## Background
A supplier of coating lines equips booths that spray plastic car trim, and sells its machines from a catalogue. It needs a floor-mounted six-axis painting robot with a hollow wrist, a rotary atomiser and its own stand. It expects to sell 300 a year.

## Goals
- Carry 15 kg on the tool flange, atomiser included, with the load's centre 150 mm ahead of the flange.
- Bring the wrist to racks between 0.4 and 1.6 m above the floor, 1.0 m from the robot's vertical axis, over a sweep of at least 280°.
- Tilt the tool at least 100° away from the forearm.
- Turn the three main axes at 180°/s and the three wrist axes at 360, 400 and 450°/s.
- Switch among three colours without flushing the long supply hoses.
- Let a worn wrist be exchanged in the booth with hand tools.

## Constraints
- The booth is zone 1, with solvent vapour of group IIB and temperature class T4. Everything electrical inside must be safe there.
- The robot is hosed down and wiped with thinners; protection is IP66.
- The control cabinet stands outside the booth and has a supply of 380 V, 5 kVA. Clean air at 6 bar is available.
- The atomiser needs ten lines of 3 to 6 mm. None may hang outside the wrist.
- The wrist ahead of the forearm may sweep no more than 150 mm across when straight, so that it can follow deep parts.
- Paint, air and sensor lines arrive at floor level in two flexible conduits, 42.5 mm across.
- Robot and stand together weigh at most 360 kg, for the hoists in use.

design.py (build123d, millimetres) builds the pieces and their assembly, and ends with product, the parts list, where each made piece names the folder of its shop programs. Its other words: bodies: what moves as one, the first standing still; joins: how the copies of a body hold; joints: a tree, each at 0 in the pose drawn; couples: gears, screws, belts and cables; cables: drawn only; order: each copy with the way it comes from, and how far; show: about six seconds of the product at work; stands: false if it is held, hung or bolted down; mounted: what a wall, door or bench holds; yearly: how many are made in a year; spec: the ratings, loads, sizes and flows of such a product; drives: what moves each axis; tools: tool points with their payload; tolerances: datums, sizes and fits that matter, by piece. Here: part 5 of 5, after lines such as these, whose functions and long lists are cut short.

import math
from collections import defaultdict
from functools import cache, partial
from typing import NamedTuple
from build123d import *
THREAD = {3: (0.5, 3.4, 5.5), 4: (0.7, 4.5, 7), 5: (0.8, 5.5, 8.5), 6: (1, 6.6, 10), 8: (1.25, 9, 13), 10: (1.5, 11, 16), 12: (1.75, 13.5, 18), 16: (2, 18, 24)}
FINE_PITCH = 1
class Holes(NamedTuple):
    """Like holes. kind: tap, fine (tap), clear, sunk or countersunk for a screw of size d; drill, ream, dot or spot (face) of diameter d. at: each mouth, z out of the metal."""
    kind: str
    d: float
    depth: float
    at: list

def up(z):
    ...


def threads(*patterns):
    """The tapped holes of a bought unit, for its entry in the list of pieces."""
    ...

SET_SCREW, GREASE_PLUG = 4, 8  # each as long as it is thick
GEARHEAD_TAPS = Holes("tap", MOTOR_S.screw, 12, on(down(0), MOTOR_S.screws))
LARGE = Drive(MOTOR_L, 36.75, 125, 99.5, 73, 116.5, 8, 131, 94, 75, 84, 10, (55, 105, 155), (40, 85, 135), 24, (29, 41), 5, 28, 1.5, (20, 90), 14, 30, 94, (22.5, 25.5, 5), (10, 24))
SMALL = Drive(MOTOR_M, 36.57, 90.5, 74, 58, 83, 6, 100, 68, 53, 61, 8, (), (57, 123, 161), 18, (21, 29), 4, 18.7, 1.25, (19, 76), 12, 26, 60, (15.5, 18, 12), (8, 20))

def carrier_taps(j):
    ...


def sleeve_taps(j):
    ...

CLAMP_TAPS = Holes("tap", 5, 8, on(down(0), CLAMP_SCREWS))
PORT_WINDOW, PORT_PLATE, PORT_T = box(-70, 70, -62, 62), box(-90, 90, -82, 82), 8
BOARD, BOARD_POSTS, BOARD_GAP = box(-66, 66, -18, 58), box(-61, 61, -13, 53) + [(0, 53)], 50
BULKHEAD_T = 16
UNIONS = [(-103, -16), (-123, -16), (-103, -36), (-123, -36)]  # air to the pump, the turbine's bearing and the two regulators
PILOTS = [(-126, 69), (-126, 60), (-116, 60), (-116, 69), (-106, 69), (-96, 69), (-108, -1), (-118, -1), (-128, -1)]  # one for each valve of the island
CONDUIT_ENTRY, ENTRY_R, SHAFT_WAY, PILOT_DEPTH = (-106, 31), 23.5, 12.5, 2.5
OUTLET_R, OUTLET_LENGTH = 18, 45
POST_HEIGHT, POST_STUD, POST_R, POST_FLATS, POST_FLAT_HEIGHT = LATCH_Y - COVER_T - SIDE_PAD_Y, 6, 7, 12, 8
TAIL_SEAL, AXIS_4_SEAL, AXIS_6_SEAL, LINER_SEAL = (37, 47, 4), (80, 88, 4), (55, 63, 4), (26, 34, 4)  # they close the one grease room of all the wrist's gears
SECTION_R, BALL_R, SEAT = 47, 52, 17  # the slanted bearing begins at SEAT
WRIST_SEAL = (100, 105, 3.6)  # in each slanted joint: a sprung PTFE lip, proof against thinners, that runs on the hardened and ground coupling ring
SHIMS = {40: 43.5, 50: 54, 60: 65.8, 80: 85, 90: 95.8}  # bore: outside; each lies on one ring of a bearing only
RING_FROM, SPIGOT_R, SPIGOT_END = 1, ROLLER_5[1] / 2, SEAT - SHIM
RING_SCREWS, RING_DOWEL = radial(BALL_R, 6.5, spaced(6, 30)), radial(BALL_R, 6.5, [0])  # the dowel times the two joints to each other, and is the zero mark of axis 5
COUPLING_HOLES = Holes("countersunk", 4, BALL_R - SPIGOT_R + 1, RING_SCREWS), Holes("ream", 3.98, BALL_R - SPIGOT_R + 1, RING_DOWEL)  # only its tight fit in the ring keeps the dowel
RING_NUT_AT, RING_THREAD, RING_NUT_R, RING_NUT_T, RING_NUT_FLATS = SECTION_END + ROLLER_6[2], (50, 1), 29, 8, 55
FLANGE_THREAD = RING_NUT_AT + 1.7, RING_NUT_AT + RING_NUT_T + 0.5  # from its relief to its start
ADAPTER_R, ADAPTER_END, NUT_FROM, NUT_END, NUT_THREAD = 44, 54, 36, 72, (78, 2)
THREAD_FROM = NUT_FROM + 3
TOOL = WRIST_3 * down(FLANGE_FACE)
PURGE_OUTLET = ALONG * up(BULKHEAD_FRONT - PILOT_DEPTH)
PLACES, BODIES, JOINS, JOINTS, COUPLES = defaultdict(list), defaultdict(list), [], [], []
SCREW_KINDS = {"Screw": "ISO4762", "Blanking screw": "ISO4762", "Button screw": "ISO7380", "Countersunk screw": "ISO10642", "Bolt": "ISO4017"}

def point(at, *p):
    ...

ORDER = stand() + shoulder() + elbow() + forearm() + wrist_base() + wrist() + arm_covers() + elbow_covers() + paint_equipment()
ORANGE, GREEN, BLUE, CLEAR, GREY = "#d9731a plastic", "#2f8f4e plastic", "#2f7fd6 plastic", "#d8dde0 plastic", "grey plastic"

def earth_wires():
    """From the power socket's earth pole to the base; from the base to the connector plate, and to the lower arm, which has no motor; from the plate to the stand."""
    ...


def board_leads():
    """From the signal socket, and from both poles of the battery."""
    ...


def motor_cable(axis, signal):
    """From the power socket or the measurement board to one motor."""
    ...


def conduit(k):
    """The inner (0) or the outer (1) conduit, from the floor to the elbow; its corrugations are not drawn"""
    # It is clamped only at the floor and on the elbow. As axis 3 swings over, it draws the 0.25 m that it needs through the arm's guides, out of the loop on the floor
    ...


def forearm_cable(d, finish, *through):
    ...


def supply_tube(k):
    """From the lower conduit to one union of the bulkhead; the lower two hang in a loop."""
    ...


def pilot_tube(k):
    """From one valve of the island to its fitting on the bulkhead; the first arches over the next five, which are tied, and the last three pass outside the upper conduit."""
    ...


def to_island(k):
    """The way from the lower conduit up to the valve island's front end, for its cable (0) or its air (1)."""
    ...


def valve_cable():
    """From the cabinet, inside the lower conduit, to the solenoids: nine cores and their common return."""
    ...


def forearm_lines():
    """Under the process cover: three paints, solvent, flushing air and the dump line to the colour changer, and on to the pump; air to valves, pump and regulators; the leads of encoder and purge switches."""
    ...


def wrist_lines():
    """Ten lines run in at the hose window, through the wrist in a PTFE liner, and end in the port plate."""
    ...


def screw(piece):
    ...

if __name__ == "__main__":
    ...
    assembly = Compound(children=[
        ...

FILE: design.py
        *[at * screw("Screw M16x55") for at in PLACES["Screw M16x55"]],  # Screw M16x55
        *[at * screw("Screw M3x8") for at in PLACES["Screw M3x8"]],  # Screw M3x8
        *[at * screw("Screw M4x12") for at in PLACES["Screw M4x12"]],  # Screw M4x12
        *[at * screw("Screw M5x12") for at in PLACES["Screw M5x12"]],  # Screw M5x12
        *[at * screw("Screw M5x16") for at in PLACES["Screw M5x16"]],  # Screw M5x16
        *[at * screw("Screw M5x18") for at in PLACES["Screw M5x18"]],  # Screw M5x18
        *[at * screw("Screw M5x40") for at in PLACES["Screw M5x40"]],  # Screw M5x40
        *[at * screw("Screw M5x90") for at in PLACES["Screw M5x90"]],  # Screw M5x90
        *[at * screw("Screw M6x10") for at in PLACES["Screw M6x10"]],  # Screw M6x10
        *[at * screw("Screw M6x16") for at in PLACES["Screw M6x16"]],  # Screw M6x16
        *[at * screw("Screw M6x20") for at in PLACES["Screw M6x20"]],  # Screw M6x20
        *[at * screw("Screw M6x30") for at in PLACES["Screw M6x30"]],  # Screw M6x30
        *[at * screw("Screw M8x20") for at in PLACES["Screw M8x20"]],  # Screw M8x20
        *[at * screw("Screw M8x35") for at in PLACES["Screw M8x35"]],  # Screw M8x35
        *[at * screw("Screw M8x90") for at in PLACES["Screw M8x90"]],  # Screw M8x90
        *[at * screw("Screw M10x120") for at in PLACES["Screw M10x120"]],  # Screw M10x120
        *[at * screw("Button screw M5x12") for at in PLACES["Button screw M5x12"]],  # Button screw M5x12
    ])

WHITE, BEIGE, STEEL, BLACK, DARK = "#e4e6e4 paint", "#b4b39c paint", "steel", "black paint", "#3c3d42 paint"
CAST, IRON, ALUMINIUM, SHEET, GEAR_STEEL, MILD, ACETAL, RUBBER = "aluminium A356", "ductile iron", "aluminium 6061-T6", "aluminium 5052-H32", "case-hardening steel 16MnCr5", "mild steel S235", "acetal (POM)", "rubber FKM"


def made(material, finish, *names, **more):
    return {name: {"folder": name.lower().replace(" ", "_"), "material": material, "finish": finish, **more} for name in names}


def bought(name, finish, grams, **more):
    """One bought unit; grams names its parts."""
    return {part: {"bought": name, "finish": finish, **({"grams": g} if g else {}), **more} for part, g in grams.items()}


def reducer_parts(size, j, name, grams):
    case, carrier, sleeve, outer, inner = (f"{size} reducer {part}" for part in ("case", "carrier", "input", "outer seal", "inner seal"))
    return {**bought(name, STEEL, {case: grams[0]}), **bought(name, STEEL, {carrier: grams[1]}, threads=threads(carrier_taps(j))), **bought(name, STEEL, {sleeve: grams[2]}, threads=threads(sleeve_taps(j))),
            **bought(name, "black rubber", {outer: grams[3], inner: grams[4]}, material=RUBBER)}


def motor_parts(size, name, grams):
    return {k: v for part, g, finish in zip(("stator", "rotor", "brake", "resolver"), grams, (BLACK, STEEL, DARK, "#b02a22 plastic")) for k, v in bought(name, finish, {f"{size} motor {part}": g}).items()}


def rings(piece, name, grams=(0, 0)):
    return bought(name, STEEL, {piece + " outer ring": grams[0], piece + " inner ring": grams[1]})


def lip_seal(piece, size, grams):
    return bought("shaft seal G {}x{}x{}, FKM".format(*size), "black rubber", {piece: grams}, material=RUBBER)


def stud(d, length):
    return [{"male": True, "d": d, "pitch": THREAD[d][0], "from": [0, 0, 0], "to": [0, 0, -length]}]


WRIST_MOTOR = "AC servomotor 400 W, 1.27 N m, 2.6 A, for up to 5000 rpm, with 24 V brake, resolver, thermal protector (PTC) and planetary gearbox 20:1 with splined shaft, play under 3 arcmin"
LARGE_REDUCER = "hollow cycloidal reducer RV-100C size, 36.75:1, 980 N m, with main bearings and rear lip seals"
ATOMISER = "rotary bell atomiser, 60 degree body, air turbine with speed pick-up, 50 mm cup, air-piloted trigger, dump and cup wash valves"
PIECES = {
    **made(MILD, BEIGE, "Floor plate", "Column", "Ledge", "Upstand", "Gusset", "Conduit lug"),
    **made(ACETAL, "white plastic", "Chafe bar", "Cable guide"),
    **made(ALUMINIUM, "dark grey aluminium", "Large cable tube", "Small cable tube"),
    **made(IRON, WHITE, "Base", "Shoulder"),
    **made(CAST, WHITE, "Shoulder cover", "Lower arm", "Arm cover", "Hub cover", "Elbow housing", "Tail cover", "Forearm tube"),
    **made(ALUMINIUM, WHITE, "Large seal ring", "Small seal ring", "Nose ring"),
    **made(SHEET, WHITE, "Base lid", "Connector plate", "Hatch", "Side plate"),
    **made(RUBBER, "light grey rubber", "Base gasket", "Connector gasket", "Shoulder gasket", "Hub gasket", "Arm gasket", "Hatch gasket", "Tail gasket", "Side gasket"),
    **made("FR4", "green", "Measurement board"),
    **made(ALUMINIUM, "aluminium", "Large gear case", "Small gear case", "Wrist base", "Wrist plate", "Retainer"),
    **made(ALUMINIUM, "aluminium", "Cover post", threads=[{**stud(POST_STUD, 8)[0], "from": [0, 0, -2]}]),
    **made(GEAR_STEEL, STEEL, "Large wheel", "Small wheel", "Large pinion", "Small pinion", "Wrist pinion 4", "Wrist pinion 5", "Wrist pinion 6", "Sleeve 4", "Sleeve 5", "Sleeve 6", "Gear 5", "Gear 6", "Crown ring", "Idler"),
    **made(GEAR_STEEL, STEEL, "Tool flange", threads=[{"male": True, "d": RING_THREAD[0], "pitch": RING_THREAD[1], "from": [0, 0, FLANGE_THREAD[1]], "to": [0, 0, FLANGE_THREAD[0]]}]),
    **made("steel C45", "blackened steel", "Ring nut", threads=[{"male": False, "d": RING_THREAD[0], "pitch": RING_THREAD[1], "from": [0, 0, 0], "to": [0, 0, RING_NUT_T]}]),
    **made(GEAR_STEEL, "blackened steel", "Coupling ring"),
    **made("stainless steel 304", "stainless steel", "Rating plate"),
    **made("brass C260", "brass", "Warning plate"),
    **made("structural steel S355", BLACK, "Lower bracket", "Upper bracket"),
    **made(ALUMINIUM, BLACK, "Bulkhead"),
    **made("PP", "#dfe2df plastic", "Left process cover", "Right process cover"),  # proof against thinners; a static-dissipative grade, under 1 gigohm, earthed by its four screws
    **made("alloy steel 42CrMo4", "blackened steel", "Drive shaft", "Muff"),
    **made("steel C45", "blackened steel", "Clamp ring"),
    **made(ALUMINIUM, DARK, "Wrist section 1", "Wrist section 2", "Wrist section 3"),
    **made(ALUMINIUM, WHITE, "Tool adapter", threads=[{"male": True, "d": NUT_THREAD[0], "pitch": NUT_THREAD[1], "from": [0, 0, ADAPTER_END], "to": [0, 0, THREAD_FROM]}]),
    **made(ACETAL, "white plastic", "Idler guide", "End guide"),
    **bought(ATOMISER, "white plastic", {"Union nut": 110}, threads=[{"male": False, "d": NUT_THREAD[0], "pitch": NUT_THREAD[1], "from": [0, 0, NUT_FROM], "to": [0, 0, ADAPTER_END + 2]}]),
    **reducer_parts("Large", LARGE, LARGE_REDUCER, (3900, 13400, 1800, 17, 8)),
    **reducer_parts("Small", SMALL, "hollow cycloidal reducer RV-27C size, 36.57:1, 265 N m, with main bearings and rear lip seals", (1700, 5600, 800, 12, 6)),
    **motor_parts("Large", "AC servomotor 2 kW, 6.37 N m, 5.7 A, for up to 5000 rpm, with 24 V brake, resolver and thermal protector (PTC)", (3600, 1500, 1200, 300)),
    **motor_parts("Small", "AC servomotor 750 W, 2.39 N m, 3.8 A, for up to 5000 rpm, with 24 V brake, resolver and thermal protector (PTC)", (1600, 700, 650, 150)),
    **motor_parts("Wrist", WRIST_MOTOR, (850, 330, 400, 100)),
    **bought(WRIST_MOTOR, "aluminium", {"Gearhead": 600}, threads=threads(GEARHEAD_TAPS)),
    **bought(WRIST_MOTOR, STEEL, {"Gearhead output": 400}),
    **bought("rotary lip seal 188x202x5, FKM", "black rubber", {"Large lip seal": 35}, material=RUBBER),
    **bought("rotary lip seal 136x150x5, FKM", "black rubber", {"Small lip seal": 25}, material=RUBBER),
    **bought("shaft seal G 50x58x4, FKM", "black rubber", {"Large tube seal": 5}, material=RUBBER),
    **bought("shaft seal G 35x42x4, FKM", "black rubber", {"Small tube seal": 3}, material=RUBBER),
    **bought("spring-energised PTFE rotary lip seal {}x{}x{}, to press in".format(*WRIST_SEAL), "black plastic", {"Wrist seal": 5}, material="PTFE", flexible=True),
    **bought("corrugated PTFE liner, bore 21, outside 26, least bend radius 40, with a smooth and a flanged cuff", "white plastic", {"Liner cuff": 6}, material="PTFE"),
    **lip_seal("Tail seal", TAIL_SEAL, 5),
    **lip_seal("Axis 4 seal", AXIS_4_SEAL, 7),
    **lip_seal("Axis 6 seal", AXIS_6_SEAL, 5),
    **lip_seal("Liner seal", LINER_SEAL, 4),
    **bought("O-ring 165x2, FKM", "black rubber", {"Bulkhead seal": 3}, material=RUBBER),
    **rings("Shaft bearing", "BEARING 6902"),  # 2RS; C 4.3 kN, C0 2.3 kN
    **rings("Bearing 50", "deep groove ball bearing 6810 C3, 50x65x7", (32, 20)),  # C 6.6 kN, C0 6.1 kN
    **rings("Bearing 40", "deep groove ball bearing 6808 C3, 40x52x7", (21, 12)),  # C 4.9 kN, C0 4.2 kN
    **rings("Axis 4 bearing", "crossed roller bearing CRBH7013, 70x100x13", (290, 90)),  # C 19 kN, C0 28 kN
    **rings("Slanted bearing", "crossed roller bearing CRBS808V, 80x96x8, full of rollers", (90, 32)),  # C 9.8 kN, C0 18 kN
    **rings("Idler bearing", "crossed roller bearing CRBS508V, 50x66x8, full of rollers", (64, 21)),  # C 7.7 kN, C0 11.7 kN
    **rings("Axis 6 bearing", "crossed roller bearing CRBS508V, 50x66x8, full of rollers", (64, 21)),
    **bought("hardened and ground inner ring IR 70x80x25", STEEL, {"Seal collar": 225}),
    **{f"Shim {d}": {"bought": f"precision shim ring {d}x{outside:g}, 0.2 to 0.8 in steps of 0.02", "finish": STEEL, "grams": round(d / 36)} for d, outside in SHIMS.items()},
    **bought("drawn cup needle bearing HK1210, 12x16x10", STEEL, {"Needle cup": 5}),
    **bought("PTFE-lined wrapped bush 50x55x10", "bronze", {"Bush 50": 30}),
    **bought("PTFE-lined wrapped bush 40x44x10", "bronze", {"Bush 40": 19}),
    **bought("snap ring for shafts SW50", "blackened steel", {"Snap ring 50": 3}, flexible=True),
    **bought("snap ring for shafts SW40", "blackened steel", {"Snap ring 40": 2}, flexible=True),
    **bought("parallel key DIN 6885 A 4x4x16", STEEL, {"Key 4x16": 0}),
    **bought("parallel key DIN 6885 A 5x5x20", STEEL, {"Key 5x20": 0}),
    **bought("ISO4026 M4x4", "blackened steel", {"Set screw": 0, "Drain plug": 0, "Gauge plug": 0}),
    **bought("ISO4026 M8x8", "blackened steel", {"Blanking plug": 0}),
    **bought("hexagon socket plug with taper thread DIN 906, M8x1", "blackened steel", {"Grease plug": 2}, threads=[{**stud(GREASE_PLUG, GREASE_PLUG)[0], "pitch": FINE_PITCH}]),
    **{name: {"bought": "ISO2338 " + name.split()[1]} for name in PLACES if name.startswith("Dowel")},
    **{name: {"bought": f"{SCREW_KINDS[kind]} {size}", "finish": "blackened steel" if kind in ("Bolt", "Blanking screw") else "zinc steel"} for name in PLACES for kind, _, size in [name.rpartition(" ")] if kind in SCREW_KINDS},
    **bought("ISO4032 M12", "blackened steel", {"Nut M12": 0}),
    **bought("steel spacer sleeve 13x18x10", "zinc steel", {"Spacer sleeve": 10}),
    **bought("hardened washer ISO 7089, 300 HV, 10.5x20x2", "blackened steel", {"Washer M10": 4}),
    **bought("ISO7089 M12", "zinc steel", {"Washer M12": 0}),
    **bought("ISO7089 M16", "zinc steel", {"Washer M16": 0}),
    **bought("toothed contact washer for earth terminals, 6.4x12x1.6", "zinc steel", {"Earth washer": 1}),
    **bought("large washer ISO 7093 M6", "stainless steel", {"Cover washer": 3}),
    **bought("lifting eye bolt DIN 580 M16", WHITE, {"Lifting eye": 280}, threads=stud(16, 27)),
    **bought("round-head grooved stud ISO 8746, 2x5, stainless", "stainless steel", {"Grooved stud": 0.2}),
    **bought("hardened dowel pin with inside thread ISO 8735, 6 m6 x 18", STEEL, {"Pull dowel 6x18": 3}),
    **bought("hardened dowel pin DIN 6325, 25 m6 x 55", STEEL, {"Large stop pin": 210}),
    **bought("hardened dowel pin DIN 6325, 16 m6 x 40", STEEL, {"Small stop pin": 62}),
    **bought("polyurethane spring bush 25x52x24, 92 Shore A", "black rubber", {"Large stop buffer": 48}, material="TPU"),
    **bought("polyurethane spring bush 16x52x18, 92 Shore A", "black rubber", {"Small stop buffer": 42}, material="TPU"),
    **bought("rubber-lined clip DIN 3016, 25 mm, band 15", "black rubber", {"Harness clip": 18}),
    **bought("conduit clamp NW36, polyamide, with M5 inserts", "black plastic", {"Conduit clamp": 40}, threads=threads(CLAMP_TAPS)),
    **bought("sliding conduit guide NW36, polyamide, with M5 inserts", "black plastic", {"Conduit guide": 38}, threads=threads(CLAMP_TAPS)),
    **bought("conduit clamp NW36 with end cuff, polyamide, with M5 inserts", "black plastic", {"Conduit end clamp": 55}, threads=threads(CLAMP_TAPS)),
    **bought("cable tie 3.6 x 100", "black plastic", {"Cable tie": 0.5}, material="PA6", flexible=True),
    **bought("flameproof flange socket Ex db IIB T4, keyed, for a plug with locked coupling nut; leading earth, 6 poles 40 A 750 V, 24 poles 16 A 750 V", "nickel", {"Power socket": 680}),
    **bought("flameproof flange socket Ex db IIB T4, keyed, for a plug with locked coupling nut; 4 poles 24 V and screen", "nickel", {"Signal socket": 180}),
    **bought("intrinsically safe battery pack Ex ia IIB T4, primary lithium 7.2 V 1.6 Ah, potted with its protection of fuse and 100 ohm resistor, with keyed plug", "black plastic", {"Backup battery": 45}),
    **bought("push-in bulkhead union for 6 mm tube, M12", "nickel", {"Air inlet": 20}, threads=stud(12, PORT_T)),
    **bought("purge outlet valve with spark arrester, pressure switch and flow switch, intrinsically safe, M12", "nickel", {"Purge outlet": 140}, threads=stud(12, BULKHEAD_T - PILOT_DEPTH)),
    **bought("grommet for NW36 conduit, 47 mm hole, FKM", "black rubber", {"Grommet": 12}, material=RUBBER),
    **bought("push-in bulkhead union for 6 mm tube, M12, long", "nickel", {"Tube union": 22}, threads=stud(12, BULKHEAD_T)),
    **bought("push-in fitting for 4 mm tube, M5, round body with hexagon socket", "nickel", {"Pilot fitting": 3}, threads=stud(5, 4)),
    **bought("hexagon spacer M3x50, male and female", "brass", {"Board post": 10}, threads=stud(3, 6) + threads(Holes("tap", 3, 7, [up(BOARD_GAP)]))),
    **bought("solenoid valve island, intrinsically safe, nine 3/2 air valves, 24 V 0.5 W each", "light grey plastic", {"Valve island": 380}),
    **bought("colour changer, six air-piloted paint valves", "stainless steel", {"Colour changer": 950}),
    **bought("air-driven metering gear pump, 1.2 cm3 a turn, with intrinsically safe encoder", "stainless steel", {"Metering pump": 1360}),
    **bought("precision air pressure regulator G1/8", "aluminium", {"Air regulator": 160}),
    **bought("quick-change port plate for a rotary atomiser, ten ports", "stainless steel", {"Port plate": 230}),
    **bought(ATOMISER, "#35363a plastic", {"Atomiser body": 2400, "Atomiser shroud": 300}),
    **bought(ATOMISER, "light grey plastic", {"Atomiser air ring": 60}),
    **bought(ATOMISER, "aluminium", {"Bell cup": 40}),
}


def drive(axis, size, k, rated, peak, speed, **more):
    return {"joint": f"axis {axis}", "by": [f"{size} motor stator-{k}", f"{size} motor rotor-{k}"], "rated": rated, "peak": peak, "speed": speed, "brake": True, **more}


product = {
    "name": "Six-axis painting robot",
    "yearly": 300,
    "pieces": PIECES,
    "bodies": dict(BODIES),
    "joins": JOINS,
    "joints": JOINTS,
    "couples": COUPLES,
    # motor torque x ratio x 0.85 (wrist 0.8), and no more than the reducer or the wrist's bevel teeth and bearings bear
    "drives": [drive(1, "Large", 1, 870, 2450, 180), drive(2, "Large", 2, 870, 2450, 180), drive(3, "Small", 1, 265, 660, 180), drive(4, "Wrist", 1, 54, 110, 360), drive(5, "Wrist", 2, 54, 80, 400, **{"with": "axis 4"}), drive(6, "Wrist", 3, 30, 50, 450, **{"with": "axis 4"})],
    "tools": [{"on": "Tool flange-1", "at": point(TOOL), "payload_kg": 15}],
    # Supply, all from the cabinet outside the booth, through the base's connector plate or the conduits:
    #   540 V DC link, six drives, 20 A peak on axes 1 and 2 (40 A poles), 11 A on axis 3, 8 A on axes 4 to 6 (16 A poles): power socket, one orange lead to each motor
    #     (4 x 1.5 or 4 x 0.75 mm2, with earth; inside the robot the leads are thin-wall ETFE cores in a screen of copper braid, earthed at socket and motor, under a wrap of PTFE tape)
    #   24 V, 4 A for the brakes, one relay output each: power socket, a pair in the same orange lead; the brakes close when it fails
    #   24 V, 0.15 A for the measurement board, fused on the board, with its RS-485 line, which a TVS array clamps at the plug: signal socket, grey link cable; all six angles go to the drives 8,000 times a second
    #   7.2 V from the backup battery, two blue wires, through three blocking diodes to the board's 3.3 V regulator: while the 24 V is off, the board excites the resolvers in short bursts and counts the motors' turns
    #     This is the one circuit that is live without the purge, and it is intrinsically safe: at most 7.8 V, 78 mA and 0.15 W leave the battery, into less than 100 uF
    #   8 kHz, 1.5 V, 60 mA resolver excitation from the board's bridge driver, which can give 300 mA: one green cable of four twisted pairs in a screen to each resolver and thermistor, read by the board's differential inputs 1 to 6
    #   24 V, 0.2 A for the nine solenoids of the valve island, one output and safety barrier each: grey multicore cable in the lower conduit
    #   8 V, 3 mA NAMUR inputs behind safety barriers, for the purge outlet's two switches, the pump's encoder and the turbine's pick-up: three grey cables in the upper conduit
    #     The cabinet sets the air of pump and turbine by encoder and pick-up, with its own proportional valves.
    #   earth: from the power socket's earth pole to the lug in the base; on by green and yellow wires of 4 mm2 to the connector plate, the stand and the lower arm, by a core of each orange lead to the motors and their castings, and by the pick-up's cable to the atomiser
    #   The leads are tied to the board's posts, to the motors and, at the cable tubes' ends, to each other; only the lower arm's clip is drawn
    #   purge air, 0.5 bar before the air inlet, through the three cable tubes past every motor to the outlet in the bulkhead, where pressure and flow are sensed
    #   Nothing else in the housings is switched on until the flow switch has shown five changes of air. If the pressure switch opens, the cabinet's two contactors cut the drives, the brake supply and the board's 24 V.
    #   The stop buttons and the booth's door open the contactors of drives and brakes.
    #   Paint, solvent, air at 6 bar, the dump lines and the three sensor cables come up inside the two conduits, and are drawn from where they leave them
    "cables": [*(motor_cable(axis, signal) for axis in range(1, 7) for signal in (False, True)), *board_leads(), *earth_wires(),
               conduit(0), conduit(1), valve_cable(), forearm_cable(4, BLUE, *to_island(1)), *map(supply_tube, range(len(UNIONS))), *map(pilot_tube, range(len(PILOTS))), *forearm_lines(), *wrist_lines()],
    "order": ORDER,
    "tolerances": {"Coupling ring": {"features": [{"at": point(RING_DOWEL[0], 0, 0, (SPIGOT_R - BALL_R) / 2), "d": COUPLING_HOLES[1].d, "size": [0, 0.02]}]}},
    "stands": False,
    "mounted": ["Floor plate-1"],
    "show": [
        {"move": {"axis 1": -25, "axis 2": 20, "axis 3": 12, "axis 4": 25, "axis 5": 10, "axis 6": -20, "bell": 1800}, "seconds": 0.9},
        {"move": {"axis 1": 45, "axis 2": 24, "axis 3": 8, "axis 4": -20, "axis 5": -12, "axis 6": 35, "bell": 4320}, "seconds": 1.1},
        {"move": {"axis 1": -25, "axis 2": 32, "axis 3": -6, "axis 4": 30, "axis 5": 18, "axis 6": -35, "bell": 6840}, "seconds": 1.1},
        {"move": {"axis 1": 50, "axis 2": 42, "axis 3": -14, "axis 4": -25, "axis 5": -15, "axis 6": 45, "bell": 9360}, "seconds": 1.1},
        {"move": {"axis 1": -112, "axis 2": 10, "axis 3": 15, "axis 4": 70, "axis 5": 30, "axis 6": -90, "bell": 11880}, "seconds": 1.3},
        {"move": {"axis 1": 0, "axis 2": 0, "axis 3": 0, "axis 4": 0, "axis 5": 0, "axis 6": 0, "bell": 13680}, "seconds": 1},
    ],
    "spec": {"grams": 245000 + 81000, "volts": 380, "watts": 5000, "ip": 66,
             "flows": [{"of": "air", "bar": 0.5, "in": point(PLACES["Air inlet"][0], 0, 0, 11), "out": point(PURGE_OUTLET, 0, 0, OUTLET_LENGTH - 2), "bore": 4}]},
}
